**Kick-off: Arduino two-wheeled worm-brain robot**

The neuroscience group wants a small two-wheeled floor robot, steered by its simulation of the nervous system of the worm C. elegans. Students will run it in arena experiments. The program already exists for an Arduino Uno-pattern board (ATmega328P, 5 V, 16 MHz, USB-B lead). It reads the distance ahead as a touch on the nose and drives each wheel separately. We need 10 robots a year.

What it has to do:

- Turn on the spot in a passage 160 mm wide. The floor is smooth panels with joints up to 1 mm high, indoors and dry.
- Reach at least 0.4 m/s on the level, also near the end of a charge.
- Notice a 150 mm high wall 200 mm ahead of its front edge and stop short of it. Head-on bumps at full speed will still happen; allow 10 g.
- Run 0.7 h on a charge at an average of 6 W, from 7.2 V. Our chargers are for 7.2 V nickel-metal hydride packs, and their leads end in a 5.5 x 2.1 mm barrel socket, centre positive.
- Weigh no more than 400 g ready to run.
- Let students change the wiring between brain and motors by hand, without soldering. They may press on the top with 20 N.
- Have a hand control that cuts both drives while the program keeps running.

Parts and outside work should stay under 200 euros a robot.

A small prototype workshop will make it. Ten a year cannot pay for any mould or die, and students do the final assembly with hand tools.

## Design

**1. What the floor and the students ask of it**

I work with 320 g, or 3.1 N. The pieces as drawn come to about 335 g by rough densities; that adds 5% to what the weight does below, and brings the joint's 0.018 N m a wheel to 0.019. The centre of mass is estimated at 18 mm ahead of the axle and 36 mm up; both still need checking.

- Support 59 mm ahead of the axle carries 3.14 x 18/59 = 0.96 N. Each wheel carries 1.1 N.
- A 10 mm ball meets a 1 mm joint at 37°. A friction of 0.25 in its seat adds 14°, so it needs a push of 0.96 x tan 51° = 1.2 N. That is 0.018 N m a wheel at 30 mm radius.
- A 20 N push at the edge of the boards, level with the axle, puts about 16 N on one wheel; at their front it puts 14 N on the front support, weight included.
- A 10 g bump is 31 N.

**2. Three points on the floor, and four skids just above it**

The axle lies 16 mm behind the middle and one ball caster 43 mm ahead of it. The alternative is a central axle with a ball at each end. With that, a rigid frame has four contacts, and a joint can lift a driven wheel. Three contacts always sit.

The price is the tail. The rearmost wiring row is 13 mm behind the axle, so on three points alone 3.1 x 18/13, about 4 N, would tip the robot back. At the boards' front corners 14 to 17 N would tip it sideways. The brief allows students 20 N, so a printed skid hangs under each of the four standoffs, 1.5 mm above the floor.

- Behind, the boards and the skids both end 29 mm from the axle. The stretched tyres raise the axle 0.5 mm, so the robot leans about 4° before the skids touch. That carries the boards' edge, 60 mm up, 4 mm past them. The push then has 20 x 4 = 80 N mm against the weight's 3.1 x 45 = 140 N mm.
- In front, the boards' corners lie 7 mm inside the line from wheel to skid, and the lean takes about 4 mm of that.
- The USB socket stands 6 mm behind the boards. About 14 N on its end still tips the robot. The barrel plug's grip reaches 21 mm behind them, and there 140/25, about 6 N, is enough.
- The upper deck's rim reaches 8 mm past the ball in front and 6 mm past the skids behind. In front 3.1 x 41/8, about 16 N, still tips the robot. Behind, the lean adds 3 mm, and 140/9, again about 16 N, does. Its front shoulders lie 7 mm outside the line from tyre edge to skid, 10 mm with the lean, so 3.1 x 40/10, about 12 N, tips it there.
- The skids clear a 1 mm joint by 0.5 mm, and they may catch on an uneven floor.
- To hold 20 N everywhere, the skids must stand further out, and a guard must keep hands off the USB socket and the plug. Neither is in the model yet.

**3. Two storeys, so that it turns in the passage**

The controller is 53 mm wide, and only 44 mm is free between the motor plates. On a single deck it would go ahead of the motors, whose ends are 52 mm from the axle. It would then reach 105 mm ahead of the axle and sweep more than 210 mm. Behind the gearboxes its corner sweeps about 156 mm before any plug is added, and its weight lifts the nose.

So there are two decks, with the battery and drives between them and the boards on top.

- Each deck is a 102 mm disc with flats 89 mm apart, which leaves 2 mm to each wheel.
- The gap is 25 mm, a stock standoff length. The 22.5 mm gearboxes have 1.25 mm above and below.
- Both decks share one profile, so there is one part to program and cut.
- They are 1.5 mm aluminium 5052 and weigh about 50 g together. Steel of the same thickness would add about 95 g and break the mass limit.
- With 14 N on the caster between standoffs 52 mm apart, the front strip sees 14 x 52/4 = 182 N mm. Over 10.3 mm of net width that is about 47 MPa, against a yield near 190 MPa.

The battery lead sweeps the widest circle, about 140 mm.

**4. Drives bought whole**

The cost aim points to the common TT gearmotor at 48:1, with its gears, bearings and case included. Its driver leaves 5.1 V, which gives 170 rpm unloaded, or 0.53 m/s on 60 mm wheels. A 120:1 version turns 80 rpm at 6 V, or 0.25 m/s, which is too slow. The continuous 0.02 N m just covers the 0.018 N m joint; stall is 0.055 N m.

The motors point forward to load the caster. Each gearbox bolts to a bent 1.5 mm aluminium plate, keyed into both decks and screwed to the lower one. A 16 N wheel load acts 35 mm from the nearer foot screw. Until the tabs have used up their play, the foot carries it alone. Across the 10.8 mm left beside the screw's hole, that is about 139 MPa, still below yield. A push on the upper deck's edge beside the wheel makes it 20 N and about 173 MPa, within a tenth of yield; how much of that the tabs take has to be worked out.

**5. Keeping the nose down**

Forward thrust lifts the caster at 3.1 x 18/36 x 30/2, about 0.024 N m a wheel. Stall exceeds that, so the program must ramp starts, stops and reversals over 0.5 s. A start then needs only 0.005 N m a wheel and a full reversal 0.01 N m. Stopping from full speed takes 0.53 x 0.5/2 = 0.13 m.

**6. Six small cells**

The task needs 6 x 0.7 = 4.2 Wh. Six AAA cells of 0.8 Ah hold 5.8 Wh and weigh 78 g. Two layers of AA cells are 29 mm high and don't fit the gap.

- A fresh pack near 8.7 V would overdrive 6 V motors, so a converter caps their rail at 6.8 V.
- With both wheels held and cells at 1.1 V, the pack gives 6.6 - 1.6 x 0.5 = 5.8 V. After a diode 5.4 V is left, so the controller needs a low-dropout regulator.
- The pack lies under a releasable tie in a printed tray, which clears the shaft ends by 3 mm.

**7. Narrow wheels and a ball that can be cleaned**

A stock 65 x 26 mm wheel would sweep about 159 mm, which leaves no margin in the passage. I print an 8 mm wide wheel in PA12 and stretch on a ring cut from 8 mm rubber sheet.

The caster is a 10 mm steel ball in a printed cup with a snap ring. The ring clears the floor by 2 mm, enough for the joints but not for carpet.

**8. A brain that students can rewire**

The shield carries a 170-point breadboard. A DIP-16 SN754410 driver plugs into it, rated 1 A a bridge against 0.74 A at stall. It wastes 1.7 V running. With both wheels held it loses 2 x 0.74 x 2.35 = 3.5 W and relies on its thermal shutdown. I chose it as a chip that needs no soldering, but it shuts down only well above 100 °C, within reach of the students' fingers. Safe rewiring by hand is therefore missed. A MOSFET driver on a ready-made board with pins must replace it. Its pin order, the links and jumpers that follow from it, and a lower setting for the motors' rail have to be worked out, and the heat with held wheels tested.

The ultrasonic ranger stands 96 mm above the floor, over the breadboard, so it sees walls but misses low objects. Jumpers loop above the boards and down behind to the motor plugs, clear of the spokes. The left motor's socket passes through a slot in the upper deck.

**Making ten a year**

- Decks, motor plates and ranger bracket: laser-cut and anodised 5052, with at most one bend each.
- Wheels, caster cup and ring, skids, battery tray: nylon powder printing.
- Tyres: laser-cut natural rubber.
- Controller and shield: FR4 circuit boards, etched, placed and soldered.
- Bought: gearmotors, standoffs, battery, ranger, breadboard, driver, converter, switch, ball, screws and leads.

**Assembly and service**

1. In the workshop, solder the capacitors and leads to the motors, press the clinch nuts into the plates, and bolt the plates to the gearboxes.
2. Fit the caster, both drives, the tray, the battery and the tie to the lower deck.
3. Fit the standoffs and the controller to the upper deck. Pass the left motor's socket through, lower the deck onto the tabs, and screw it from below through the four skids.
4. Fit the tyres and wheels, then the shield, driver and jumpers.
5. Charge through the pulled barrel plug. To replace the pack, take the upper deck off.

**Check against the brief**

Section 8 asks for a driver, and section 2 for wider-set skids and a guard, that the model below doesn't have yet. They hold up its release.

- Turning in 160 mm: met, about 140 mm.
- 1 mm joints: to be tested. They need 0.018 to 0.019 N m against 0.02 N m, and the ball's friction in its cup is assumed.
- 0.4 m/s: to be tested. Unloaded it is 0.53 m/s, and about 0.48 m/s with cells at 1.1 V; friction takes part of that margin.
- Wall at 200 mm: to be tested. Stopping takes 130 mm, plus the program's delay.
- 10 g head-on bump: to be tested. The decks lead the caster by only 0.3 mm. The motor straps stand about 3 mm outside the rim diagonally and the skids 1 mm, and in reverse the battery lead and its plug hit first.
- 0.7 h: met, 0.8/0.9 = 0.89 h at the highest running current.
- 6 W average: to be tested. At 0.3 A a motor, with 10% converter loss and the logic, it draws 5.4 W; at the highest running current it is 0.9 x 7.2 = 6.5 W.
- 7.2 V and charger plug: met, with six cells of 1.2 V and a 5.5 x 2.1 mm plug, which must be wired centre positive.
- 400 g: met, 320 to 335 g estimated.
- Rewiring by hand without solder: missed until the driver is replaced. Nothing needs solder, but with the wheels held the chip can burn fingers.
- 20 N on top: met for tipping at the boards' edges, with 80 N mm against 140 N mm. Missed on the USB socket's end, where about 14 N tips the robot, on the barrel plug (6 N), and on the upper deck's front and rear rims, where about 16 N does, and its front shoulders (12 N), until the skids and guard of section 2 are drawn. The strength of the whole robot is to be tested.
- Drive cut-off: to be tested. A slide switch at the shield's right edge shuts down only the motors' converter, which sits behind the breadboard.
- Uno pattern and USB-B: met in outline, 2.54 mm headers and socket. The ATmega328P at 5 V and 16 MHz isn't shown in the model; the controller's circuit has to settle it.
- Dry indoor use: met, with an open, unsealed frame.
- No mould or die, hand-tool assembly: met.
- 200 euros: not costed. Bought drives, one deck profile and no tooling serve it; the two assembled boards are the risk. All parts and outside work have to be priced before release.

There are no wheel encoders, so a straight course depends on how well the two motors match.

design.py (build123d, millimetres) builds the pieces and their assembly, and ends with product, the parts list, where each made piece names the folder of its shop programs. Part 1 of 2:

FILE: design.py
"""A two-wheeled floor robot steered by a simulated worm brain.

x runs along the axle to the right, y forward, z up. It is built a few at a time, so no piece needs a mould or die:
plates and tyres are laser-cut, and the plastic pieces are printed in nylon powder.
"""
import functools
import math

from build123d import *


# ---- Chassis
DECK_D = 102
DECK_W = 89  # across the two side flats
DECK_T = 1.5
DECK_GAP = 25  # the standoffs' length
M3_HOLE = 3.2
M2_HOLE = 2.2
RIM_R = 47.5  # circle of the curved slots and the standoffs
RIM_SLOTS = [(8, 26), (157, 172)]  # degrees from straight ahead, mirrored; they end short of the standoffs' own holes
STANDOFF_ANGLES = (33, -33, 150, -150)  # from straight ahead
STANDOFF_AF = 5.5
STANDOFF_THREAD = 8
CABLE_HOLE_D = 15
WINDOW = (23.5, 12)  # for a micro servo
WINDOW_AT = (-5, 31.5)
WINDOW_SCREWS = 28
CROSS = (15, 18, 6)  # across, along, width of the arms
CROSS_X = 16.3
CASTER_Y = 43  # the decks overhang the caster and take the bumps
DECK_HOLES = [(0, -RIM_R), (0, -41)]  # spare
DECK_SMALL_HOLES = [(34, 29.5), (36, 18.5), (36, 9.5), (30, -5)]  # spare, beside the boards; mirrored
DECK_SLOTS = [(10.5, -33.5, 14), (10.5, 12.5, 9), (0, 17, 9)]  # x, y, length; mirrored
LEAD_SLOT = (19, 6)  # the left motor's socket goes up through it lying flat, then out under the controller
LEAD_SLOT_AT = (0, -23.5)
EDGE_SLOT = (10, 1.6)  # for a tie, beside each wheel
EDGE_SLOT_AT = (41.5, -4.5)
AXLE_Y = -16
TRACK = 109  # over both wheels

# ---- Wheel: z = 0 is the rim's inner face
WHEEL_D = 60
WHEEL_W = 8
RIM_D = 56
RIM_WALL = 2
BEAD = (2.4, 0.3)  # width and height of the ridge that beds into the tyre and keeps it on
RIM_LEAD = 0.4
SPOKES = 5
SPOKE_W = 5.6
SPOKE_T = 2.5
SPOKE_SLOT = (11.5, 24, 1.8)  # from radius, to radius, width
HUB_R = 11.5  # to the corners of the five-sided middle
HUB_HOLE_R = 7
BOSS_D = 8.6
BOSS_OUT = 2.5  # beyond the rim's inner face
HUB_PLAY = 0.2
WHEEL_SCREW_HOLE = 2.3
TREAD_RIBS = 90
TREAD_GROOVE = (0.9, 0.4)
TYRE_STRETCH = 1.2  # 2% under the rim's diameter; drawn as cut, not stretched 1 mm larger

AXLE_Z = WHEEL_D / 2
LOWER_Z = AXLE_Z - DECK_GAP / 2 - DECK_T  # underside of each deck
UPPER_Z = AXLE_Z + DECK_GAP / 2

# ---- Gearmotor, TT 1:48, sold as a unit: the output axis is z, +z toward the wheel, the motor lies at +x, z = 0 is the seam
GEARBOX_X = 33.1  # the seam, from the robot's middle
CASE_W = 22.5
CASE_H = 9.4  # each half
CASE_REAR = -11.2
CASE_FRONT = 26
CASE_CORNER = 4
NECK_END = 37
NECK_H = 8.7
LUG_X = -14.3
LUG = (5.4, 1.5, 3)  # width, thickness of each half, hole
HOOK_X = 32  # the strap's hook
HOOK = (2.4, 3.6, 1.7)
MOUNT_X = 20.5
MOUNT_Y = 8.75
CASE_SCREW_AT = (23, 6)
CASE_SCREW = (1.7, 10, 3, 1.2)
CASE_SCREW_SEAT = 6  # from the seam
CORNER_HOLE_AT = (23.6, 9.2)
PILOT = (1.6, 8)  # for a 2 mm tapping screw
PEG_X = 11  # locates the gearbox on its plate
PEG = (4, 2)
COLLAR = (9, 0.8)
SHAFT_D = 5.4
SHAFT_FLATS = 3.7
SHAFT_END = 18.4
FLATS_FROM = 10.6
JOURNAL_PLAY = 0.2
CASE_DRAFT = 1
SHAFT_DRAFT = 0.55

# ---- Its motor, size 130, with strap and suppression capacitor
MOTOR_X = 25  # the can's front
MOTOR_D = 20.1
MOTOR_FLATS = 15.1
CAN_L = 20
CAP_L = 5
CAP_BOSS = (9.8, 1.5)
ROTOR_D = 2
TAG_AT = (22.5, 6.2, 10.4)  # behind the front, to each side, tip from the axis
TAG = (1.8, 0.3)
STRAP_W = 10
STRAP_T = 0.8
STRAP_R = 3
STRAP_WINDOW = (3, 4)
STRAP_WEB = 3
STRAP_HOLE = 4
MOTOR_CAPACITOR = (4, 2, 0.5)  # disc, its thickness, legs

MOTOR_END = MOTOR_X + CAN_L + CAP_L + CAP_BOSS[1]
HUB_FLOOR = GEARBOX_X + SHAFT_END - (TRACK / 2 - WHEEL_W)  # where the shaft ends in the wheel

# ---- Motor plate: keyed into both decks, with a foot that is screwed to the lower one
MOTOR_PLATE_W = 16  # the keyed part
TAB_W = 2.6  # enters a 3.2 hole
TAB_PITCH = 10.5
TAB_LEAD = 0.8
SHOULDER_PLAY = 0.2  # to each deck, so that the foot alone seats
ARM_H = (4, 19.5)  # lower and upper edge, above the deck
PLATE_HOLES = (7, 4.5)  # for the gearmotor's second shaft end and its peg
PLATE_R = 1.5
PLATE_BEND = PLATE_R + DECK_T
FOOT_Y = (-17.5, -2.5)  # from the axle
FOOT_L = 17.7
FOOT_SCREWS = [(9, -23.5), (15.3, -28.5)]  # in the deck; mirrored
CLINCH = (6.3, 1.5, 4.2, 0.9)  # self-clinching nut M3: body, its height, shank, its length

MOTOR_PLATE_X = GEARBOX_X - CASE_H - DECK_T  # its inboard face

# ---- Ball caster: z = 0 is the ball's centre
BALL_D = 10
BALL_PLAY = 0.4
CUP_D = 13
CUP_TOP = 8.6
CUP_LEAD = 0.4
CUP_ROOF = 1.7
CUP_POCKET_D = 6.2
CUP_HOLE = 3.3
RING_D = 15.4
RING_LOW = -3
RING_MOUTH = 9.2
RING_PLAY = 0.25  # round the flange, and under it so that the barbs snap over
FLANGE_H = 6.8
BARB = (0.5, 35)  # how far it catches, degrees of the rim
BARB_LAND = 0.4
BARBS = 3
SLIT = 1  # on each side of a barb's arm

# ---- Skids under the standoffs, to catch the robot when a push on the boards tips it: z = 0 is the deck's underside
SKID_D = 9
SKID_CLEAR = 1.5  # above the floor, for joints of 1 mm
SKID_SEAT = 2  # between the deck and the screw's head
SKID_POCKET_D = 6.2
SKID_LEAD = 0.5

# ---- Boards, Arduino Uno R3 pattern: the origin is the middle of the rear edge
PITCH = 2.54
BOARD_T = 1.6
UNO_Y = -45
UNO_W = 21 * PITCH
UNO_OUTLINE = [(26.67, 0), (26.67, 66.04), (24.13, 66.04), (21.59, 68.58), (-11.18, 68.58), (-13.72, 66.04), (-25.15, 66.04), (-26.67, 64.52), (-26.67, 0)]
UNO_HOLES = [(24.13, 13.97), (-24.13, 15.24), (19.05, 66.04), (-8.89, 66.04)]
HEADER_X = 9.5 * PITCH
HEADERS = {"high": (-HEADER_X, 18.8, 10), "low": (-HEADER_X, 45.72, 8), "power": (HEADER_X, 27.94, 8), "analog": (HEADER_X, 50.8, 6)}  # x, rearmost pin, pins
RAIL_SOCKET = (19.7, 41, 5)  # on the shield: ground, 5 V, 6.8 V for the motors, ground, 5 V
SWITCH_AT = (23, 16.5, 3)  # on the shield, clear of the barrel jack below
SWITCH = (4, 11.6, 5.5)
SWITCH_LEVER = (2, 2, 4)
CONVERTER_AT = (5, 6.5)  # on the shield, behind the breadboard
CONVERTER = (9, 7, 4)
PROTO_GRID = (13, 17, 36)  # the shield's field of spare pads: across, along, its middle
HEADER_W = 2.5
HEADER_H = 8.5
HEADER_DEEP = 6.5
CONTACT = 0.64  # square pin
PIN_HOLE = 1
TAIL = 3
STACK_TAIL = 10.5
SPACER = (5, 2.7, 3)
STACK_GAP = 11
USB_AT = (-11.43, -6.3)  # middle of its mouth
USB = (12, 16.4, 10.9)  # USB type B shell
USB_DEEP = 9
USB_PINS = [(1.25, 15), (-1.25, 15), (-1.25, 13), (1.25, 13)]  # from its mouth
USB_LEGS = [(6.02, 10.29), (-6.02, 10.29)]
USB_HOLES = (0.92, 2.33)
JACK_AT = (19.05, 10.7)  # its rear terminal
JACK = (9, 14.5, 11)  # 5.5 x 2.1 barrel socket
JACK_FRONT = 13.7
JACK_AXIS = 6.5
JACK_DEEP = 9.5
JACK_TABS = [(0, 0, 0), (0, -6, 0), (4.7, -3, 90)]
JACK_SLOT = (3, 1)
PLUG_GRIP = (9, 18)
PLUG_L = 29

UNO_Z = UPPER_Z + DECK_T + SPACER[2]
SHIELD_Z = UNO_Z + BOARD_T + STACK_GAP
SHIELD_TOP = SHIELD_Z + BOARD_T

# ---- Breadboard, 170 points, and what is plugged into it
BREADBOARD = (35, 46, 9)
BREADBOARD_Y = -9
ROWS, COLUMNS = 17, 5
BACKING_T = 0.8
STRIP = (12.2, 1.6, 6.6)
DRIVER_ROWS = 8
DRIVER = (6.35, 19.3, 3.3)  # JEDEC MS-001, DIP-16
DRIVER_LIFT = 0.5
DRIVER_DRAFT = 7
DRIVER_NOTCH = (1.8, 0.6)  # at the end of pin 1, which points forward
DRIVER_PINS_X = 1.5 * PITCH
DRIVER_LEAD = (1.5, 0.25, 3.3)  # shoulder's width, thickness, pin's length
BULK_CAN = (6.3, 7, 1.5)  # across, high, above the breadboard
DISC = (9.5, 3)
DISC_AT = (2.5, 9.5)  # along the line of its legs, above the breadboard
DISC_LEGS = ((-1, 5, 1), (1, 8, 1))  # side, row, column: the driver's ground and its 5 V
DISC_KNEE = 2  # where the legs bend, above the breadboard
LINK_ROWS = 10
LINKS = [("right", 1, 2), ("right", 2, 3), ("left", 3, 2)]  # their rear ends
TIP = (2.3, 11)  # round jumper tip
HOUSING_L = 14  # square jumper housing
JUMPER_PIN_L = 6
WIRE_D = 1.3
THIN_WIRE_D = 1
BREADBOARD_TOP = SHIELD_TOP + BREADBOARD[2]

# ---- Ranger and its bracket
RANGER = (30, 20)
RANGER_Z = 96
CAN = (10, 7)  # transducer
CAN_X = 7.5
RANGER_HOLES = (12.5, -7.5)
RANGER_PINS_AT = (8.5, -2.5)  # middle of the row, top of its bar
RANGER_CHIP = (4, 1.5, 10)
RANGER_CHIP_X = -3
RANGER_PIN_OUT = 2.5
BRACKET_T = 1.2
BRACKET_R = 1.2
BRACKET_BEND = BRACKET_R + BRACKET_T
BRACKET_Y = 14.5  # the upright's rear face
BRACKET_WAIST = 14
BRACKET_HEAD = (85, 93)  # above the floor
BRACKET_FOOT = (-13, 22, 17.8, 24.6)  # left, right, rear, front
M25_HOLE = 2.7

# ---- Battery, six AAA NiMH cells (IEC HR03) lying three by two, and its tray
BATTERY = (32, 21.5, 46)
CELL_D = 10.5
BATTERY_Y = 37.3  # its front end: this far forward it keeps the nose down, and clears the shafts
TRAY_WALL = 1.2
TRAY_H = 10
TRAY_PLAY = 0.6
TRAY_PEGS = [(9, -8.5), (-UNO_HOLES[3][0], UNO_HOLES[3][1] + UNO_Y)]  # in the deck; mirrored
TRAY_PEG = (2.8, 2.5)
TIE_AT = (18.4, 15)  # mirrored
TIE = (2.5, 1)

ON_BASE = (Align.CENTER, Align.CENTER, Align.MIN)
HANGING = (Align.CENTER, Align.CENTER, Align.MAX)


def both_sides(points):
    """The points and their mirror images in x."""
    return sorted({(side * x, *rest) for x, *rest in points for side in (1, -1)})


def pair(x, y):
    """A point and its mirror image in y."""
    return [(x, y), (x, -y)]


def on_rim(angle):
    return RIM_R * math.sin(math.radians(angle)), RIM_R * math.cos(math.radians(angle))


def row_of(count):
    """Contacts along y from the origin."""
    return [(0, k * PITCH) for k in range(count)]


def turned(*profile):
    """A closed half section of (radius, z) points, ready to revolve about z."""
    with BuildSketch(Plane.XZ) as section:
        with BuildLine():
            Polyline(*profile, close=True)
        make_face()
    return section.sketch


def drafted(d, low, high):
    """A moulded pin or bore along z, d across at `high` and wider toward `low`, the way it is drawn."""
    wide = d / 2 + abs(high - low) * math.tan(math.radians(SHAFT_DRAFT))
    return Solid.make_cone(wide, d / 2, abs(high - low), Plane((0, 0, low), z_dir=(0, 0, high - low)))


# ======== Chassis

def deck_outline():
    with BuildSketch() as deck:
        Circle(DECK_D / 2)
        Rectangle(DECK_W, DECK_D + 1, mode=Mode.INTERSECT)
        fillet(deck.vertices().filter_by(lambda v: abs(v.Y) > 1), 10)
        Circle(CABLE_HOLE_D / 2, mode=Mode.SUBTRACT)
        for first, last in RIM_SLOTS:
            for start in (90 + first, 90 - last):
                with BuildLine(mode=Mode.PRIVATE) as path:
                    CenterArc((0, 0), RIM_R, start, last - first)
                SlotArc(path.wire(), M3_HOLE, mode=Mode.SUBTRACT)
        keys = [(MOTOR_PLATE_X + DECK_T / 2, AXLE_Y + MOUNT_X + y) for _, y in pair(0, TAB_PITCH / 2)]
        board = [(x, y + UNO_Y) for x, y in UNO_HOLES]
        with Locations(*both_sides([*DECK_HOLES, *keys, *FOOT_SCREWS, *TRAY_PEGS, TIE_AT, board[2], (0, CASTER_Y)]), *board[:2], *map(on_rim, STANDOFF_ANGLES)):
            Circle(M3_HOLE / 2, mode=Mode.SUBTRACT)
        with Locations(*both_sides(DECK_SMALL_HOLES)):
            Circle(M2_HOLE / 2, mode=Mode.SUBTRACT)
        for x, y, length in both_sides(DECK_SLOTS):
            with Locations((x, y)):
                SlotOverall(length, M3_HOLE, rotation=90, mode=Mode.SUBTRACT)
        with Locations(LEAD_SLOT_AT):
            SlotOverall(*LEAD_SLOT, rotation=90, mode=Mode.SUBTRACT)
        with Locations(*both_sides([EDGE_SLOT_AT])):
            SlotOverall(*EDGE_SLOT, rotation=90, mode=Mode.SUBTRACT)
        with Locations(WINDOW_AT):
            RectangleRounded(*WINDOW, 0.8, mode=Mode.SUBTRACT)
            with GridLocations(WINDOW_SCREWS + 1, 0, 2, 1):
                Circle(M2_HOLE / 2, mode=Mode.SUBTRACT)
        with Locations(*both_sides([(CROSS_X, AXLE_Y)])):
            RectangleRounded(CROSS[0], CROSS[2], 0.8, mode=Mode.SUBTRACT)
            RectangleRounded(CROSS[2], CROSS[1], 0.8, mode=Mode.SUBTRACT)
    return deck.sketch


def make_deck():
    with BuildPart() as deck:
        extrude(deck_outline(), DECK_T)
    return deck.part


def motor_plate_upright():
    """From the end of the bend upward; x counts forward from the axle, y from the lower deck's top."""
    (rear, front), (low, high) = FOOT_Y, ARM_H
    key, middle, top = MOUNT_X - MOTOR_PLATE_W / 2, DECK_GAP / 2, DECK_GAP - SHOULDER_PLAY
    with BuildSketch() as upright:
        with Locations((MOUNT_X, middle)):
            with GridLocations(TAB_PITCH, 0, 2, 1):
                Rectangle(TAB_W, DECK_GAP + 2 * DECK_T)
            chamfer(upright.vertices(), TAB_LEAD)
            RectangleRounded(MOTOR_PLATE_W, DECK_GAP - 2 * SHOULDER_PLAY, 0.5)
        Polygon((rear, PLATE_BEND), (front, PLATE_BEND), (front, low), (key + 1, low), (key + 1, top), (key, top), (key - top + high, high),
                (rear + high - 2 * low, high), (rear, 2 * low), align=None)
        for x, size in zip((0, PEG_X), PLATE_HOLES):
            with Locations((x, middle)):
                Circle(size / 2, mode=Mode.SUBTRACT)
        with Locations(*[(x, middle + y) for x, y in pair(MOUNT_X, MOUNT_Y)]):
            Circle(M3_HOLE / 2, mode=Mode.SUBTRACT)
    return upright.sketch


def motor_plate_foot():
    """From the end of the bend inboard; x counts from the upright's inboard face, y from the axle."""
    rear, front = FOOT_Y
    with BuildSketch() as foot:
        with Locations((PLATE_R, rear)):
            Rectangle(FOOT_L - PLATE_R, front - rear, align=Align.MIN)
        fillet(foot.vertices().group_by(Axis.X)[-1], 2)
        with Locations(*[(MOTOR_PLATE_X - x, y - AXLE_Y) for x, y in FOOT_SCREWS]):
            Circle(CLINCH[2] / 2, mode=Mode.SUBTRACT)
    return foot.sketch


def make_motor_plate():
    """The left one. The origin lies on the lower deck, under the axle and the upright's inboard face."""
    rear, front = FOOT_Y
    with BuildPart() as plate:
        extrude(motor_plate_foot(), DECK_T, dir=(0, 0, 1))
        extrude(Plane.YZ * motor_plate_upright(), DECK_T, dir=(-1, 0, 0))
        with BuildSketch(Plane.XZ.offset(-front)):
            with Locations((PLATE_R, PLATE_BEND)):
                Circle(PLATE_BEND)
                Circle(PLATE_R, mode=Mode.SUBTRACT)
                Rectangle(PLATE_BEND, PLATE_BEND, align=Align.MAX, mode=Mode.INTERSECT)
        extrude(amount=front - rear)
    return plate.part


def make_right_motor_plate():
    left = make_motor_plate()
    with BuildPart() as plate:
        mirror(left, Plane.YZ)
    return plate.part


# ======== Wheel and caster

def flatted(low, high, play=0):
    """The TT shaft's end: round, with two flats, tapering by its draft."""
    with BuildPart() as end:
        with BuildSketch(Plane.XY.offset(low)):
            Rectangle(SHAFT_FLATS + play, 2 * SHAFT_D)
        extrude(amount=high - low, taper=SHAFT_DRAFT)
        add(drafted(SHAFT_D + play - 2 * (high - low) * math.tan(math.radians(SHAFT_DRAFT)), low, high), mode=Mode.INTERSECT)
    return end.part


def make_wheel():
    outer, inner, middle = RIM_D / 2, RIM_D / 2 - RIM_WALL, WHEEL_W / 2
    bead, rise = BEAD
    with BuildPart() as wheel:
        revolve(turned((inner, 0), (outer, 0), (outer, middle - bead / 2), (outer + rise, middle - bead / 4), (outer + rise, middle + bead / 4), (outer, middle + bead / 2),
                       (outer, WHEEL_W), (inner, WHEEL_W)), Axis.Z)
        chamfer([side.outer_wire().edge() for side in wheel.faces().filter_by(Axis.Z)], RIM_LEAD)
        with BuildSketch(Plane.XY.offset(middle)):
            RegularPolygon(HUB_R, SPOKES)
            with PolarLocations(0, SPOKES):
                Rectangle(inner + RIM_WALL / 2, SPOKE_W, align=(Align.MIN, Align.CENTER))
            start, end, width = SPOKE_SLOT
            with PolarLocations((start + end) / 2, SPOKES):
                SlotOverall(end - start, width, mode=Mode.SUBTRACT)
            with PolarLocations(HUB_HOLE_R, 4, 45):
                Circle(1, mode=Mode.SUBTRACT)
        extrude(amount=SPOKE_T)
        with Locations((0, 0, -BOSS_OUT)):
            Cylinder(BOSS_D / 2, BOSS_OUT + middle, align=ON_BASE)
        add(flatted(-BOSS_OUT, HUB_FLOOR, HUB_PLAY), mode=Mode.SUBTRACT)
        chamfer(wheel.faces().sort_by(Axis.Z)[0].inner_wires()[0].edges(), 0.4)
        Cylinder(WHEEL_SCREW_HOLE / 2, 4 * WHEEL_W, mode=Mode.SUBTRACT)
    return wheel.part


def make_tyre():
    """A ribbed ring of rubber sheet, as thick as the wheel is wide."""
    width, depth = TREAD_GROOVE
    with BuildPart() as tyre:
        with BuildSketch():
            Circle(WHEEL_D / 2)
            Circle((RIM_D - TYRE_STRETCH) / 2, mode=Mode.SUBTRACT)
            with PolarLocations(WHEEL_D / 2, TREAD_RIBS, 180 / TREAD_RIBS):
                Rectangle(2 * depth, width, mode=Mode.SUBTRACT)
        extrude(amount=WHEEL_W)
    return tyre.part


def make_caster_cup():
    """The ball bears in its hollow; the stud's head lies in the pocket above the ball."""
    flange, neck, roof = CUP_D / 2, CUP_D / 2 - BARB[0] - RING_PLAY, CUP_TOP - CUP_ROOF
    with BuildPart() as cup:
        revolve(turned((CUP_HOLE / 2, CUP_TOP), (neck, CUP_TOP), (neck, FLANGE_H), (flange, FLANGE_H), (flange, CUP_LEAD), (flange - CUP_LEAD, 0),
                       (CUP_POCKET_D / 2, 0), (CUP_POCKET_D / 2, roof), (CUP_HOLE / 2, roof)), Axis.Z)
        with Locations((0, 0, -BALL_PLAY / 2)):
            Sphere((BALL_D + BALL_PLAY) / 2, mode=Mode.SUBTRACT)
    return cup.part


def make_caster_ring():
    """Its cone keeps the ball in. Three barbs on slit arms snap over the cup's flange with about 10 N; a fingernail lifts them for cleaning."""
    outside, bore, room, catch = RING_D / 2, CUP_D / 2 + RING_PLAY, BALL_D / 2 + BALL_PLAY, CUP_D / 2 - BARB[0]
    with BuildPart() as barb:
        revolve(turned((catch, FLANGE_H), (bore, FLANGE_H), (bore, CUP_TOP), (catch, FLANGE_H + BARB_LAND)), Axis.Z, BARB[1])
    with BuildPart() as ring:
        revolve(turned((RING_MOUTH / 2, RING_LOW), (outside - 1.3, RING_LOW), (outside, RING_LOW + 1.7), (outside, CUP_TOP), (bore, CUP_TOP), (bore, -RING_PLAY),
                       (room, -RING_PLAY), (room - 0.2, -1.2), (RING_MOUTH / 2, RING_LOW + 0.5)), Axis.Z)
        with PolarLocations(0, BARBS):
            add(barb.part)
        with BuildSketch(Plane.XY.offset(-RING_PLAY)):
            for turn, edge in ((0, Align.MAX), (BARB[1], Align.MIN)):
                with PolarLocations(outside - 0.5, BARBS, turn):
                    Rectangle(2.6, SLIT, align=(Align.CENTER, edge))
        extrude(amount=CUP_TOP + RING_PLAY, mode=Mode.SUBTRACT)
    return ring.part


def make_ball():
    with BuildPart() as ball:
        Sphere(BALL_D / 2)
    return ball.part


def make_skid():
    """The deck's screw holds it up from inside its pocket."""
    low = SKID_CLEAR - LOWER_Z
    with BuildPart() as skid:
        revolve(turned((M3_HOLE / 2, 0), (SKID_D / 2, 0), (SKID_D / 2, low + SKID_LEAD), (SKID_D / 2 - SKID_LEAD, low), (SKID_POCKET_D / 2, low),
                       (SKID_POCKET_D / 2, -SKID_SEAT), (M3_HOLE / 2, -SKID_SEAT)), Axis.Z)
    return skid.part


# ======== Gearmotor (bought); its gears stay undrawn

def motor_section(x, width, flats):
    """A can with two flats, across the x axis."""
    with BuildSketch(Plane.YZ.offset(x)) as section:
        Circle(width / 2)
        Rectangle(width + 1, flats, mode=Mode.INTERSECT)
    return section.sketch


@functools.cache
def case_half():
    """What both halves share, from the seam outward."""
    with BuildPart() as half:
        with BuildSketch() as outline:
            with Locations((CASE_REAR, 0)):
                Rectangle(CASE_FRONT - CASE_REAR, CASE_W, align=(Align.MIN, Align.CENTER))
            fillet(outline.vertices().group_by(Axis.X)[0], CASE_CORNER)
        extrude(amount=CASE_H, taper=CASE_DRAFT)
        chamfer(half.faces().sort_by(Axis.Z)[-1].edges(), 0.4)
        chamfer(half.faces().sort_by(Axis.Z)[0].edges(), 0.15)  # the seam
        extrude(motor_section(MOTOR_X, CASE_W - 0.4, 2 * NECK_H), NECK_END - MOTOR_X)
        extrude(motor_section(MOTOR_X, MOTOR_D, MOTOR_FLATS), NECK_END - MOTOR_X, mode=Mode.SUBTRACT)
        split(bisect_by=Plane.XY)
        with BuildSketch(Plane.XZ.offset(-HOOK[1] / 2)):  # hook, with a ramp toward the motor
            with Locations((HOOK_X, NECK_H)):
                Polygon((0, 0), (HOOK[0], 0), (HOOK[0], 0.6), (1, HOOK[2]), (0, HOOK[2]), align=None)
        extrude(amount=HOOK[1])
        with BuildSketch() as lug:
            with Locations((LUG_X - LUG[0] / 2, 0)):
                Rectangle(CASE_REAR + 0.5 - LUG_X + LUG[0] / 2, LUG[0], align=(Align.MIN, Align.CENTER))
            fillet(lug.vertices().group_by(Axis.X)[0], 1.2)
            with Locations((LUG_X, 0)):
                Circle(LUG[2] / 2, mode=Mode.SUBTRACT)
        extrude(amount=LUG[1])
        for places, size in (([(0, 0)], SHAFT_D + JOURNAL_PLAY), (pair(MOUNT_X, MOUNT_Y), M3_HOLE), (pair(*CASE_SCREW_AT), CASE_SCREW[0]), (pair(*CORNER_HOLE_AT), PILOT[0])):
            with Locations(*places):
                Cylinder(size / 2, CASE_H, align=ON_BASE, mode=Mode.SUBTRACT)
    return half.part


def make_outer_case():
    with BuildPart() as case:
        add(case_half())
        with BuildSketch(Plane.XY.offset(CASE_H)):
            Circle(COLLAR[0] / 2)
            Circle((SHAFT_D + JOURNAL_PLAY) / 2, mode=Mode.SUBTRACT)
        extrude(amount=COLLAR[1])
    return case.part


def make_inner_case():
    with BuildPart() as case:
        add(case_half())
        with Locations((PEG_X, 0, CASE_H)):
            Cylinder(PEG[0] / 2, PEG[1], align=ON_BASE)
        chamfer(case.faces().sort_by(Axis.Z)[-1].edges(), 0.3)
        with Locations(*[(x, y, CASE_SCREW_SEAT) for x, y in pair(*CASE_SCREW_AT)]):
            Cylinder(CASE_SCREW[2] / 2 + 0.1, CASE_H, align=ON_BASE, mode=Mode.SUBTRACT)
    return case.part


def make_case_screws():
    """The two that hold the halves together, heads in the inner one."""
    screw = make_screw(*CASE_SCREW, pointed=True)
    with BuildPart() as screws:
        with Locations(*[(x, y, CASE_SCREW_SEAT) for x, y in pair(*CASE_SCREW_AT)]):
            add(screw)
    return screws.part


def make_output_shaft():
    """The same at both ends: two flats, and a pilot hole for the wheel's screw."""
    with BuildPart() as shaft:
        Cylinder(SHAFT_D / 2, FLATS_FROM, align=ON_BASE)
        add(flatted(FLATS_FROM, SHAFT_END))
        chamfer(shaft.faces().sort_by(Axis.Z)[-1].edges(), 0.3)
        with Locations((0, 0, SHAFT_END)):
            Cylinder(PILOT[0] / 2, PILOT[1], align=HANGING, mode=Mode.SUBTRACT)
        mirror(about=Plane.XY)
    return shaft.part


def make_motor_strap():
    start = HOOK_X - STRAP_WEB
    with BuildPart() as strap:
        with BuildSketch(Plane.XZ) as side:
            RectangleRounded(2 * (MOTOR_END + STRAP_T), 2 * (NECK_H + STRAP_T), STRAP_R + STRAP_T)
            RectangleRounded(2 * MOTOR_END, 2 * NECK_H, STRAP_R, mode=Mode.SUBTRACT)
            split(bisect_by=Plane.YZ.offset(start))
        extrude(amount=STRAP_W / 2, both=True)
        with Locations((HOOK_X + STRAP_WINDOW[0] / 2, 0, 0)):
            Box(*STRAP_WINDOW, 3 * NECK_H, mode=Mode.SUBTRACT)
        with Locations(Location((MOTOR_END, 0, 0), (0, 90, 0))):
            Cylinder(STRAP_HOLE / 2, 4 * STRAP_T, mode=Mode.SUBTRACT)
    return strap.part


def make_motor_can():
    with BuildPart() as can:
        extrude(motor_section(MOTOR_X, MOTOR_D, MOTOR_FLATS), CAN_L)
        with Locations(Location((MOTOR_X + CAN_L, 0, 0), (0, 90, 0))):  # the rotor's end stands out of the cap
            Cylinder(ROTOR_D / 2, CAP_L + CAP_BOSS[1] + 1, align=ON_BASE)
        with Locations(*pair(MOTOR_X + CAN_L, MOTOR_D / 2)):  # notches where the can is crimped on its cap
            Box(4, 1.4, 3, mode=Mode.SUBTRACT)
    return can.part


def make_motor_cap():
    with BuildPart() as cap:
        extrude(motor_section(MOTOR_X + CAN_L, MOTOR_D, MOTOR_FLATS), CAP_L)
        fillet(cap.faces().sort_by(Axis.X)[-1].edges(), 1.5)
        with Locations(Location((MOTOR_END, 0, 0), (0, 90, 0))):
            Cylinder(CAP_BOSS[0] / 2, CAP_BOSS[1], align=HANGING)
            Cylinder(ROTOR_D / 2 + 0.02, 4 * CAP_L, mode=Mode.SUBTRACT)
        with Locations(*pair(MOTOR_X + CAN_L + CAP_L / 2, MOTOR_D / 2)):  # grooves for the crimping tool
            Box(CAP_L, 1.4, 3, mode=Mode.SUBTRACT)
    return cap.part


def make_motor_tags():
    back, side, tip = TAG_AT
    with BuildPart() as tags:
        with BuildSketch(Plane.YZ.offset(MOTOR_X + back)):
            with Locations(*both_sides([(side, -MOTOR_FLATS / 2)])):
                Rectangle(TAG[0], tip - MOTOR_FLATS / 2, align=(Align.CENTER, Align.MAX))
        extrude(amount=TAG[1] / 2, both=True)
    return tags.part


def make_motor_capacitor():
    """Its legs are spread to lie against the motor's two tags; the origin is midway between their tips."""
    disc, thick, leg = MOTOR_CAPACITOR
    with BuildPart() as capacitor:
        with Locations((disc / 2 + 2 * leg, 0, leg)):
            Cylinder(disc / 2, thick, align=HANGING)
        fillet(capacitor.edges().filter_by(GeomType.CIRCLE), 0.4 * thick)
        with BuildSketch():
            with Locations(*pair(0, PITCH / 2)):
                Rectangle(disc / 2 + 2 * leg, leg, align=(Align.MIN, Align.CENTER))
            with Locations(*pair(0, TAG_AT[1] / 2 + PITCH / 4 + TAG[0] / 4)):
                Rectangle(leg, TAG_AT[1] - PITCH / 2 + TAG[0] / 2, align=(Align.MIN, Align.CENTER))
        extrude(amount=leg)
    return capacitor.part


# ======== Boards and their sockets

def header_pins(x, y, count):
    return [(x, y + along) for _, along in row_of(count)]


def board_blank(holes):
    with BuildPart() as board:
        with BuildSketch():
            Polygon(*UNO_OUTLINE, align=None)
            with Locations(*holes):
                Circle(M3_HOLE / 2, mode=Mode.SUBTRACT)
            with Locations(*[pin for header in HEADERS.values() for pin in header_pins(*header)]):
                Circle(PIN_HOLE / 2, mode=Mode.SUBTRACT)
        extrude(amount=BOARD_T)
    return board.part


def make_controller():
    with BuildPart() as board:
        add(board_blank(UNO_HOLES))
        with BuildSketch():
            with Locations(USB_AT):
                for places, size in zip((USB_PINS, USB_LEGS), USB_HOLES):
                    with Locations(*places):
                        Circle(size / 2)
            with Locations(JACK_AT):
                for x, y, turn in JACK_TABS:
                    with Locations((x, y)):
                        SlotOverall(*JACK_SLOT, rotation=turn)
        extrude(amount=BOARD_T, mode=Mode.SUBTRACT)
    return board.part


def make_shield():
    with BuildPart() as board:
        add(board_blank(UNO_HOLES[2:]))
        with BuildSketch():
            with Locations(*header_pins(*RAIL_SOCKET), *header_pins(*SWITCH_AT)):
                Circle(PIN_HOLE / 2)
            with Locations((0, PROTO_GRID[2])):
                with GridLocations(PITCH, PITCH, *PROTO_GRID[:2]):
                    Circle(PIN_HOLE / 2)
        extrude(amount=BOARD_T, mode=Mode.SUBTRACT)
    return board.part


def make_socket(count, tail=TAIL):
    """2.54 mm female header with square tails; z = 0 is the board's top."""
    with BuildPart() as strip:
        with Locations((0, (count - 1) * PITCH / 2)):
            Box(HEADER_W, count * PITCH, HEADER_H, align=ON_BASE)
        with Locations(*row_of(count)):
            Box(CONTACT, CONTACT, tail, align=HANGING)
            with Locations((0, 0, HEADER_H)):
                Box(CONTACT, CONTACT, HEADER_DEEP, align=HANGING, mode=Mode.SUBTRACT)
                Box(1.3, 1.3, 0.5, align=HANGING, mode=Mode.SUBTRACT)
    return strip.part


def make_usb_shell():
    wide, long, high = USB
    with BuildPart() as shell:
        Box(wide, long, high, align=(Align.CENTER, Align.MIN, Align.MIN))
        fillet(shell.edges().filter_by(Axis.Y), 0.5)
        with BuildSketch(Plane.XZ) as mouth:
            with Locations((0, high / 2)):
                Rectangle(8.5, 7.8)
            chamfer(mouth.vertices().group_by(Axis.Y)[-1], 1.4)
        extrude(amount=-USB_DEEP, mode=Mode.SUBTRACT)
        add(make_usb_tongue(), mode=Mode.SUBTRACT)
        with Locations(*USB_PINS):
            Cylinder(0.3, TAIL, align=HANGING)
        with Locations(*[(x * 0.96, y, 1) for x, y in USB_LEGS]):
            Box(0.4, 1.6, TAIL + 1, align=HANGING)
    return shell.part


def make_usb_tongue():
    with BuildPart() as tongue:
        with Locations((0, 0.6, USB[2] / 2)):
            Box(5.6, USB_DEEP + 4, 3.2, align=(Align.CENTER, Align.MIN, Align.CENTER))
        chamfer(tongue.faces().sort_by(Axis.Y)[0].edges(), 0.3)
    return tongue.part


def make_barrel_jack():
    wide, long, high = JACK
    front = (Align.CENTER, Align.MIN, Align.MIN)
    with BuildPart() as jack:
        with Locations((0, -JACK_FRONT, 0)):
            Box(wide, 3.5, high, align=front)
            Box(wide, long, JACK_AXIS, align=front)
        with Locations(Location((0, -JACK_FRONT, JACK_AXIS), (-90, 0, 0))):
            Cylinder(4.1, long, align=ON_BASE)
            Cylinder(3.2, JACK_DEEP, align=ON_BASE, mode=Mode.SUBTRACT)
            with Locations((0, 0, 1)):
                Cylinder(1.05, JACK_DEEP, align=ON_BASE)  # centre pin
        for x, y, turn in JACK_TABS:
            with Locations(Location((x, y, 2), (0, 0, turn))):
                Box(2.4, 0.6, TAIL + 2, align=HANGING)
    return jack.part


def make_barrel_plug():
    """5.5 x 2.1; z = 0 is the jack's face, the lead leaves at +z."""
    grip, length = PLUG_GRIP
    with BuildPart() as plug:
        revolve(turned((1.05, -JACK_DEEP), (2.75, -JACK_DEEP), (2.75, 0), (grip / 2 - 0.4, 0), (grip / 2, 0.6), (grip / 2, length - 4), (grip / 2 - 0.8, length),
                       (2.4, PLUG_L), (0, PLUG_L), (0, 0), (1.05, 0)), Axis.Z)
        for z in range(length + 1, PLUG_L - 1, 3):  # ribs of the strain relief
            floor = 2.9 - 0.11 * (z - length)
            revolve(turned((floor, z), (grip, z), (grip, z + 1), (floor, z + 1)), Axis.Z, mode=Mode.SUBTRACT)
    return plug.part


def make_slide_switch():
    """It cuts the drives; the origin is its rearmost pin, on the board's top."""
    with BuildPart() as switch:
        with Locations((0, PITCH, 0)):
            Box(*SWITCH, align=ON_BASE)
        with Locations((0, PITCH + 1, SWITCH[2])):
            Box(*SWITCH_LEVER, align=ON_BASE)
        with Locations(*row_of(SWITCH_AT[2])):
            Box(CONTACT, CONTACT, TAIL, align=HANGING)
    return switch.part


def make_converter():
    with BuildPart() as converter:
        Box(*CONVERTER, align=ON_BASE)
    return converter.part


# ======== Breadboard and what is plugged into it (bought)

def point(side, row, column):
    """A hole of the breadboard, from its middle: rows count from the rear, columns from the channel."""
    return side * (1.5 + column) * PITCH, (row - (ROWS + 1) / 2) * PITCH


STRIP_PLACES = [point(side, row, COLUMNS // 2) for side in (-1, 1) for row in range(1, ROWS + 1)]


def make_breadboard():
    wide, long, high = BREADBOARD
    with BuildPart() as board:
        with BuildSketch(Plane.XY.offset(BACKING_T)):
            RectangleRounded(wide, long, 1)
        extrude(amount=high - BACKING_T)
        with Locations((0, 0, high)):
            Box(2.6, long - 3, 2, align=HANGING, mode=Mode.SUBTRACT)
        with BuildSketch(Plane.XY.offset(BACKING_T)):
            with Locations(*STRIP_PLACES):
                Rectangle(*STRIP[:2])
        extrude(amount=STRIP[2], mode=Mode.SUBTRACT)
        with BuildSketch(Plane.XY.offset(high)):
            with Locations(*STRIP_PLACES):
                with GridLocations(PITCH, 0, COLUMNS, 1):
                    Rectangle(1.1, 1.1)
        extrude(amount=BACKING_T + STRIP[2] - high, mode=Mode.SUBTRACT)
    return board.part


def make_breadboard_backing():
    with BuildPart() as backing:
        with BuildSketch():
            RectangleRounded(*BREADBOARD[:2], 1)
        extrude(amount=BACKING_T)
    return backing.part


def make_contact_strip():
    with BuildPart() as strip:
        Box(*STRIP, align=ON_BASE)
        with Locations((0, 0, 1)):
            with GridLocations(PITCH, 0, COLUMNS, 1):
                Box(CONTACT, CONTACT, STRIP[2], align=ON_BASE, mode=Mode.SUBTRACT)
    return strip.part


def make_motor_driver():
    """The dual bridge's moulded body; z = 0 is the breadboard's top."""
    wide, long, high = DRIVER
    with BuildPart() as chip:
        with BuildSketch(Plane.XY.offset(DRIVER_LIFT + high / 2)):
            Rectangle(wide, long)
        extrude(amount=high / 2, both=True, taper=DRIVER_DRAFT)
        with Locations((0, long / 2, DRIVER_LIFT + high)):
            Cylinder(DRIVER_NOTCH[0] / 2, DRIVER_NOTCH[1], align=HANGING, mode=Mode.SUBTRACT)
        add(make_driver_leads(), mode=Mode.SUBTRACT)
    return chip.part


def make_driver_leads():
    shoulder, thick, long = DRIVER_LEAD
    root, outside, top = DRIVER[0] / 2 - 0.5, DRIVER_PINS_X + thick / 2, DRIVER_LIFT + (DRIVER[2] + thick) / 2
    with BuildPart() as lead:
        with BuildSketch(Plane.XZ) as side:
            Polygon((root, top), (root, top - thick), (outside - thick, top - thick), (outside - thick, 0), (outside, 0), (outside, top), align=None)
            fillet(side.vertices().sort_by_distance((outside, top))[0], 1.5 * thick)
        extrude(amount=shoulder / 2, both=True)
        with Locations((DRIVER_PINS_X, 0, 0)):
            Box(CONTACT, CONTACT, long, align=HANGING)
    with BuildPart() as leads:
        with GridLocations(0, PITCH, 1, DRIVER_ROWS):
            add(lead.part)
        mirror(about=Plane.YZ)
    return leads.part


def make_bulk_capacitor():
    wide, high, lift = BULK_CAN
    with BuildPart() as capacitor:
        with Locations((0, 0, lift)):
            Cylinder(wide / 2, high, align=ON_BASE)
        fillet(capacitor.edges().filter_by(GeomType.CIRCLE), 0.5)
        with Locations(*[(x, y, lift) for x, y in pair(0, PITCH / 2)]):
            Box(CONTACT, CONTACT, JUMPER_PIN_L + lift, align=HANGING)
    return capacitor.part


def make_disc_capacitor():
    """It stands over the driver, with a leg on each side of it; the origin is the breadboard's middle, on its top."""
    left, right = (Vector(point(*leg)) for leg in DISC_LEGS)
    along, up = (right - left).normalized(), Vector(0, 0, 1)
    centre = (left + right) / 2 + along * DISC_AT[0] + up * DISC_AT[1]
    with BuildPart() as capacitor:
        with Locations(Plane(centre, z_dir=along.cross(up))):
            Cylinder(DISC[0] / 2, DISC[1])
        fillet(capacitor.edges().filter_by(GeomType.CIRCLE), 0.45 * DISC[1])
        for foot in (left, right):
            knee = foot + up * DISC_KNEE
            with Locations(knee + up * CONTACT):
                Box(CONTACT, CONTACT, JUMPER_PIN_L + DISC_KNEE + CONTACT, align=HANGING)
            with Locations(Plane(knee, z_dir=centre - knee)):
                Cylinder(0.25, (centre - knee).length - DISC[0] / 4, align=ON_BASE)
    return capacitor.part


def make_wire_link():
    with BuildPart() as link:
        with Locations(Location((0, 0, 0.6), (90, 0, 0))):
            Cylinder(0.6, LINK_ROWS * PITCH + 1.2)
        with Locations(*[(x, y, 0.6) for x, y in pair(0, LINK_ROWS * PITCH / 2)]):
            Box(CONTACT, CONTACT, JUMPER_PIN_L + 0.6, align=HANGING)
    return link.part


def make_jumper_tip():
    with BuildPart() as tip:
        Cylinder(TIP[0] / 2, TIP[1], align=ON_BASE)
        chamfer(tip.edges().sort_by(Axis.Z)[-1], 0.3)
        Box(CONTACT, CONTACT, JUMPER_PIN_L, align=HANGING)
    return tip.part


def make_housing(ways, male):
    """Crimp housing for 0.64 square pins, its row along x; z = 0 is its mating face."""
    with BuildPart() as housing:
        Box(ways * PITCH - 0.04, HEADER_W, HOUSING_L, align=ON_BASE)
        with GridLocations(PITCH, 0, ways, 1):
            with Locations((0, HEADER_W / 2, 5)):  # window of the contact's latch
                Box(1.4, 0.6, 3, mode=Mode.SUBTRACT)
            if male:
                Box(CONTACT, CONTACT, JUMPER_PIN_L, align=HANGING)
            else:
                Box(CONTACT, CONTACT, HEADER_DEEP, align=ON_BASE, mode=Mode.SUBTRACT)
    return housing.part


def make_splice_sleeve():
    with BuildPart() as sleeve:
        with BuildSketch():
            SlotOverall(6.5, 5)
            with GridLocations(PITCH, 0, 2, 1):
                Circle(WIRE_D / 2 + 0.1, mode=Mode.SUBTRACT)
        extrude(amount=4, both=True)
        chamfer([edge for end in sleeve.faces().filter_by(Axis.Z) for edge in end.outer_wire().edges()], 0.8)
    return sleeve.part


# ======== Ranger: its origin is the middle of its board's front face, and it looks along +y

def ranger_pins():
    """5 V, trigger, echo and ground, where their sockets seat."""
    x, z = RANGER_PINS_AT
    return [(x + (k - 1.5) * PITCH, -BOARD_T - RANGER_PIN_OUT, z) for k in range(4)]


def make_ranger_board():
    with BuildPart() as board:
        with BuildSketch(Plane.XZ):
            RectangleRounded(*RANGER, 1)
            with GridLocations(2 * RANGER_HOLES[0], -2 * RANGER_HOLES[1], 2, 2):
                Circle(M2_HOLE / 2, mode=Mode.SUBTRACT)
        extrude(amount=BOARD_T)
    return board.part


def make_ranger_header():
    x, z = RANGER_PINS_AT
    with BuildPart() as header:
        with Locations((x, -BOARD_T, z)):
            Box(4 * PITCH, RANGER_PIN_OUT + HEADER_W / 2, HEADER_W, align=(Align.CENTER, Align.MAX, Align.MAX))
        with Locations(*ranger_pins()):
            Box(CONTACT, CONTACT, JUMPER_PIN_L, align=ON_BASE)
    return header.part


def make_ranger_chip():
    with BuildPart() as chip:
        with Locations((RANGER_CHIP_X, -BOARD_T, 0)):
            Box(*RANGER_CHIP, align=(Align.CENTER, Align.MAX, Align.CENTER))
    return chip.part


def make_transducer():
    wide, long = CAN
    with BuildPart() as can:
        Cylinder(wide / 2, long, align=ON_BASE)
        fillet(can.edges().sort_by(Axis.Z)[-1], 0.6)
        with Locations((0, 0, long)):  # the mesh lies behind the rim
            Cylinder(wide / 2 - 1, 0.8, align=HANGING, mode=Mode.SUBTRACT)
    return can.part


def bracket_foot():
    """From the end of the bend forward; y counts from the upright's rear face."""
    left, right, rear, front = BRACKET_FOOT
    with BuildSketch() as foot:
        with Locations((left, rear - BRACKET_Y)):
            RectangleRounded(right - left, front - rear, 1.5, align=Align.MIN)
        with Locations((0, BRACKET_BEND)):
            Rectangle(BRACKET_WAIST, 3, align=(Align.CENTER, Align.MIN))
        with Locations(*[(x, y + UNO_Y - BRACKET_Y) for x, y in UNO_HOLES[2:]]):
            Circle(M25_HOLE / 2, mode=Mode.SUBTRACT)
    return foot.sketch


def bracket_upright():
    """From the end of the bend upward; y counts from the shield's top."""
    low, high = (z - SHIELD_TOP for z in BRACKET_HEAD)
    centre = RANGER_Z - SHIELD_TOP
    with BuildSketch() as upright:
        with Locations((0, BRACKET_BEND)):
            Rectangle(BRACKET_WAIST, low, align=(Align.CENTER, Align.MIN))
        with Locations((0, (low + high) / 2)):
            RectangleRounded(RANGER[0] + 1, high - low, 1.5)
        with Locations(*both_sides([(CAN_X, centre)])):  # cradles for the transducers
            Circle(CAN[0] / 2 + 0.2, mode=Mode.SUBTRACT)
        with Locations(*both_sides([(RANGER_HOLES[0], centre + RANGER_HOLES[1])])):
            Circle(M2_HOLE / 2, mode=Mode.SUBTRACT)
    return upright.sketch


def make_ranger_bracket():
    """The origin lies on the shield's top, under the upright's rear face."""
    with BuildPart() as bracket:
        extrude(bracket_foot(), BRACKET_T, dir=(0, 0, 1))
        extrude(Plane.XZ * bracket_upright(), BRACKET_T, dir=(0, 1, 0))
        with BuildSketch(Plane.YZ):
            with Locations((BRACKET_BEND, BRACKET_BEND)):
                Circle(BRACKET_BEND)
                Circle(BRACKET_R, mode=Mode.SUBTRACT)
            Rectangle(BRACKET_BEND, BRACKET_BEND, align=Align.MIN, mode=Mode.INTERSECT)
        extrude(amount=BRACKET_WAIST / 2, both=True)
    return bracket.part


# ======== Battery (bought) and its tray

def make_battery():
    """Shrink-wrapped; it stands on z = 0, and its lead leaves at the top."""
    wide, deep, high = BATTERY
    with BuildPart() as battery:
        with BuildSketch():
            RectangleRounded(wide, deep, CELL_D / 2)
        extrude(amount=high)
        fillet(battery.faces().filter_by(Axis.Z).edges(), 1)
    return battery.part


def make_battery_tray():
    """Its walls stop the battery on all four sides, and its pegs stand in the deck; the origin is the lower deck's, on its top."""
    wide, _, long = BATTERY
    middle = BATTERY_Y - long / 2
    with BuildPart() as tray:
        with BuildSketch():
            with Locations((0, middle)):
                RectangleRounded(wide + TRAY_PLAY + 2 * TRAY_WALL, long + TRAY_PLAY + 2 * TRAY_WALL, 0.8 + TRAY_WALL)
        extrude(amount=TRAY_H)
        with BuildSketch(Plane.XY.offset(TRAY_WALL)):
            with Locations((0, middle)):
                RectangleRounded(wide + TRAY_PLAY, long + TRAY_PLAY, 0.8)
        extrude(amount=TRAY_H, mode=Mode.SUBTRACT)
        fillet(tray.faces().filter_by(Axis.Z).sort_by(Axis.Z)[1].edges(), TRAY_WALL / 2)
        chamfer(tray.faces().sort_by(Axis.Z)[-1].inner_wires()[0].edges(), 0.4)
        with Locations(*both_sides(TRAY_PEGS)):
            Cylinder(TRAY_PEG[0] / 2, TRAY_PEG[1], align=HANGING)
        chamfer(tray.edges().group_by(Axis.Z)[0], 0.4)
    return tray.part


def make_battery_tie():
    """Drawn tight over the battery, past the tray's walls and under the deck; z = 0 is the deck's underside."""
    wide, thick = TIE
    leg, rim, top, r = TIE_AT[0] - thick / 2, DECK_T + TRAY_H, DECK_T + TRAY_WALL + BATTERY[1], CELL_D / 2
    reach = Vector(leg - BATTERY[0] / 2 + r, rim - top + r)  # from the top cell's axis to the tray's rim
    lean = math.atan2(reach.Y, reach.X) + math.acos(r / reach.length)
    corner = BATTERY[0] / 2 - r + r * math.tan(math.pi / 4 - lean / 2)
    with BuildSketch() as girth:
        Polygon((-leg, 0), (leg, 0), (leg, rim), (corner, top), (-corner, top), (-leg, rim), align=None)
        fillet(girth.vertices().group_by(Axis.Y)[-1], r)
    with BuildPart() as tie:
        with BuildSketch(Plane.XZ):
            offset(girth.sketch, thick)
            add(girth.sketch, mode=Mode.SUBTRACT)
        extrude(amount=wide / 2, both=True)
        Box(5, 4.7, 3.6, align=HANGING)
    return tie.part


# ======== Standard parts

def make_screw(d, length, head_d, head_h, pointed=False):
    """Pan head with a cross recess: ISO 7045, or a tapping screw."""
    tip, taper = (0.1 * d, 0.8 * d) if pointed else (0.38 * d, 0.12 * d)
    with BuildPart() as screw:
        Cylinder(head_d / 2, head_h, align=ON_BASE)
        fillet(screw.edges().sort_by(Axis.Z)[-1], 0.55 * head_h)
        revolve(turned((0, 0), (d / 2, 0), (d / 2, taper - length), (tip, -length), (0, -length)), Axis.Z)
        with BuildSketch(Plane.XY.offset(head_h)):
            Rectangle(0.52 * head_d, 0.13 * head_d)
            Rectangle(0.13 * head_d, 0.52 * head_d)
        extrude(amount=-0.55 * head_h, mode=Mode.SUBTRACT)
    return screw.part


def make_socket_screw(d, length, head_d, head_h, key, button=False):
    """ISO 4762 cap screw, or ISO 7380 button head."""
    crown = [(head_d / 2, 0.25), (0.42 * head_d, 0.55 * head_h), (0.24 * head_d, head_h)] if button else [(head_d / 2, 0.9 * head_h), (head_d / 2 - 0.2, head_h)]
    with BuildPart() as screw:
        revolve(turned((0, -length), (0.38 * d, -length), (d / 2, 0.12 * d - length), (d / 2, 0), (head_d / 2, 0), *crown, (0, head_h)), Axis.Z)
        with BuildSketch(Plane.XY.offset(head_h)):
            RegularPolygon(key / 2, 6, major_radius=False)
        extrude(amount=-0.55 * head_h, mode=Mode.SUBTRACT)
    return screw.part


def make_hexagon(d, flats, height, thread=None):
    """A nut, or with `thread` deep holes in both ends a standoff."""
    with BuildPart() as nut:
        Cylinder(0.59 * flats, height, align=ON_BASE)
        chamfer(nut.edges().filter_by(GeomType.CIRCLE), 0.08 * flats)
        with BuildSketch():
            RegularPolygon(flats / 2, 6, major_radius=False, rotation=30)
        extrude(amount=height, mode=Mode.INTERSECT)
        with Locations(*{(0, 0, 0), (0, 0, height - (thread or height))}):
            Cylinder(d / 2, thread or height, align=ON_BASE, mode=Mode.SUBTRACT)
    return nut.part


def make_clinch_nut():
    body, high, shank, deep = CLINCH
    with BuildPart() as nut:
        revolve(turned((1.5, -deep), (shank / 2, -deep), (shank / 2, 0), (body / 2, 0), (body / 2, high), (1.5, high)), Axis.Z)
    return nut.part


def make_spacer():
    outside, bore, high = SPACER
    with BuildPart() as spacer:
        Cylinder(outside / 2, high, align=ON_BASE)
        Cylinder(bore / 2, high, align=ON_BASE, mode=Mode.SUBTRACT)
    return spacer.part


# ======== Places

SIDES = {"left": -1, "right": 1}
FLIP = Rotation(180, 0, 0)
GEARBOXES = [Plane((side * GEARBOX_X, AXLE_Y, AXLE_Z), x_dir=(0, 1, 0), z_dir=(side, 0, 0)).location for side in SIDES.values()]
WHEELS = [box * Pos(0, 0, SHAFT_END - HUB_FLOOR) for box in GEARBOXES]
STANDOFFS = [on_rim(angle) for angle in STANDOFF_ANGLES]
DECK_SCREWS = [Pos(x, y, UPPER_Z + DECK_T) for x, y in STANDOFFS[:2]] + [Pos(x, y, LOWER_Z - SKID_SEAT) * FLIP for x, y in STANDOFFS]
MOTOR_PLATES = [Pos(side * MOTOR_PLATE_X, AXLE_Y, LOWER_Z + DECK_T) for side in SIDES.values()]
FEET = [(side * x, y) for side in SIDES.values() for x, y in FOOT_SCREWS]
CASTER = Pos(0, CASTER_Y, BALL_D / 2)
CONTROLLER = Pos(0, UNO_Y, UNO_Z)
SHIELD = Pos(0, UNO_Y, SHIELD_Z)
ON_BOARD = Pos(0, 0, BOARD_T)
BOARD_NUTS = [Pos(x, y + UNO_Y, UPPER_Z) * FLIP for x, y in UNO_HOLES[:2]] + [CONTROLLER * Pos(x, y, BOARD_T) for x, y in UNO_HOLES[2:]]
ON_BREADBOARD = Pos(0, BREADBOARD_Y, BREADBOARD_TOP)
DRIVER_PLACE = ON_BREADBOARD * Pos(0, point(1, (DRIVER_ROWS + 1) / 2, 0)[1])
RANGER_PLACE = Pos(0, BRACKET_Y, RANGER_Z)
RANGER_SCREWS = [RANGER_PLACE * Pos(x, 0, z) * Rotation(-90, 0, 0) for x, z in both_sides([RANGER_HOLES])]
BATTERY_PLACE = Location((0, BATTERY_Y, LOWER_Z + DECK_T + TRAY_WALL + BATTERY[1] / 2), (90, 0, 0))
PLUG_PLACE = CONTROLLER * ON_BOARD * Location((JACK_AT[0], JACK_AT[1] - JACK_FRONT, JACK_AXIS), (90, 0, 0))
MOTOR_PLUGS = [Location((-31, -51, 43), (12, -12, 0)), Location((38, -50, 37), (10, 2, 0))]  # they hang on their leads
SPLICE = Plane((-2, -57, 27), x_dir=(0, 0.6, -1), z_dir=(-1, 0.5, 0.3)).location


# ======== Wiring

def hole(side, row, column):
    return ON_BREADBOARD * Pos(*point(SIDES[side], row, column))


def socket(header, index):
    return SHIELD * ON_BOARD * Pos(*header_pins(*header)[index], HEADER_H)


def digital(number):
    """The shield's socket for one of the controller's pins D0 to D13."""
    return socket(HEADERS["low"], 7 - number) if number < 8 else socket(HEADERS["high"], 17 - number)


RANGER_SOCKETS = [RANGER_PLACE * Pos(*pin) for pin in ranger_pins()]

RIBBON_PATH = [(-24, 8, 97), (-21, 4, 110), (-14, -1, 123), (-5, -6, 137), (2, -7, 145), (8, -2, 147), (11, 6, 140), (6, 9, 129), (-1, 8, 119)]
RIBBON_STEP = Vector(1.1, -0.7, -0.5)  # from wire to wire

# colour, from, to, points on the way
RIBBON = [
    ("#e8663c", digital(2), hole("right", 11, 0), [(-4, 5, 108), (0, -2, 96)]),  # right bridge, enable
    ("#e6d84a", digital(3), hole("right", 12, 0), [(-2, 6, 106), (2, 1, 94)]),  # right bridge, input 1
    ("#4fbf8a", digital(4), hole("right", 13, 0), [(-1, 5, 107), (3, 2, 95)]),  # echo
    ("#2f6fc0", digital(5), hole("right", 7, 4), [(3, 2, 108), (10, -8, 101), (13, -13, 93)]),  # right bridge, input 2
]
JUMPERS = [
    ("#d8605c", digital(7), hole("left", 8, 1), [(-24, 1, 94), (-22, 1, 104), (-17, 0, 110), (-11, -2, 110), (-7, -8, 102)]),  # left bridge, enable
    ("#e6c04a", digital(10), hole("left", 7, 1), [(-27, -11, 96), (-25, -13, 109), (-15, -14, 114), (-8, -15, 107), (-6, -15, 96)]),  # left bridge, input 1
    ("#5b7896", digital(11), hole("left", 2, 3), [(-24, -14, 93), (-22, -17, 104), (-13, -20, 108), (-5, -23, 104), (-4, -25, 96), (-9, -26, 89)]),  # left bridge, input 2
    ("#e0a040", socket(RAIL_SOCKET, 2), hole("left", 10, 1), [(17, 1, 91), (9, -1, 101), (-2, -4, 103), (-8, -6, 96)]),  # 6.8 V to the bulk capacitor
    ("#2f6fc0", hole("left", 10, 0), hole("left", 1, 4), [(-3, -9, 94), (-5, -16, 101), (-10, -24, 100), (-13, -28, 92)]),  # and on to the driver
    ("#1c1c1c", hole("left", 11, 0), hole("left", 4, 3), [(-2, -6, 89), (-2, -12, 94), (-9, -20, 92)]),  # the bulk capacitor's ground
    ("#1c1c1c", socket(RAIL_SOCKET, 0), hole("right", 5, 1), [(18, -6, 94), (12, -10, 106), (6, -15, 106), (5, -18, 95)]),  # ground
    ("#b02830", socket(RAIL_SOCKET, 1), hole("right", 8, 4), [(19, -2, 88), (16, -6, 93), (13, -11, 90)]),  # 5 V to the driver
]
RANGER_LEADS = [
    ("#b02830", socket(RAIL_SOCKET, 4), RANGER_SOCKETS[0], [(16, 6, 91), (11, 3, 102), (7, 1, 111), (5, 6, 113)]),  # 5 V
    ("#d8605c", digital(6), RANGER_SOCKETS[1], [(-23, 4, 95), (-19, 4, 105), (-14, 8, 112), (-5, 13, 113), (4, 14, 113)]),  # trigger
    ("#2f6fc0", hole("right", 13, 2), RANGER_SOCKETS[2], [(12, 2, 90), (14, 2, 102), (11, 0, 112), (9, 6, 114)]),  # echo
    ("#1c1c1c", socket(RAIL_SOCKET, 3), RANGER_SOCKETS[3], [(20, 3, 92), (18, 1, 106), (15, 3, 114), (13, 8, 114)]),  # ground
]
# colour, from, which plug, which way of it, points on the way
MOTOR_JUMPERS = [
    ("#e6c04a", hole("left", 13, 4), 0, 1, [(-16, -3, 87), (-21, -14, 88), (-28, -23, 90), (-34, -31, 89), (-36, -41, 80), (-35, -50, 67)]),
    ("#e89a50", hole("left", 6, 4), 0, -1, [(-17, -18, 87), (-26, -22, 94), (-35, -29, 93), (-38, -40, 81), (-37, -50, 67)]),
    ("#e6c04a", hole("right", 3, 4), 1, 1, [(17, -26, 89), (25, -29, 93), (35, -33, 90), (44, -40, 80), (45, -47, 68), (43, -51, 59)]),
    ("#e89a50", hole("right", 6, 4), 1, -1, [(17, -18, 89), (24, -23, 92), (33, -30, 88), (40, -39, 79), (40, -50, 63)]),
]
TIPS = [end for _, *ends, _ in JUMPERS for end in ends] + [lead[1] for lead in RANGER_LEADS + MOTOR_JUMPERS]
RIBBON_ENDS = [end for _, *ends, _ in RIBBON for end in ends]


def mouth(place, height, across=0):
    """Where a wire leaves a housing, and which way."""
    at = (place * Pos(across, 0, height)).position
    return at, (place * Pos(across, 0, height + 1)).position - at


def cable(colour, d, start, way, end):
    """From one mouth to another; the wire runs through each point along the mean direction of the stretches before and after it."""
    points = [start[0], *map(Vector, way), end[0]]
    heading = [Vector(start[1]), *((b - a).normalized() + (c - b).normalized() for a, b, c in zip(points, points[1:], points[2:])), -Vector(end[1])]
    return {"d": d, "finish": f"{colour} plastic", "through": [["frame", list(p), list(h.normalized())] for p, h in zip(points, heading)]}


def shifted(points, step):
    return [Vector(p) + Vector(step) for p in points]
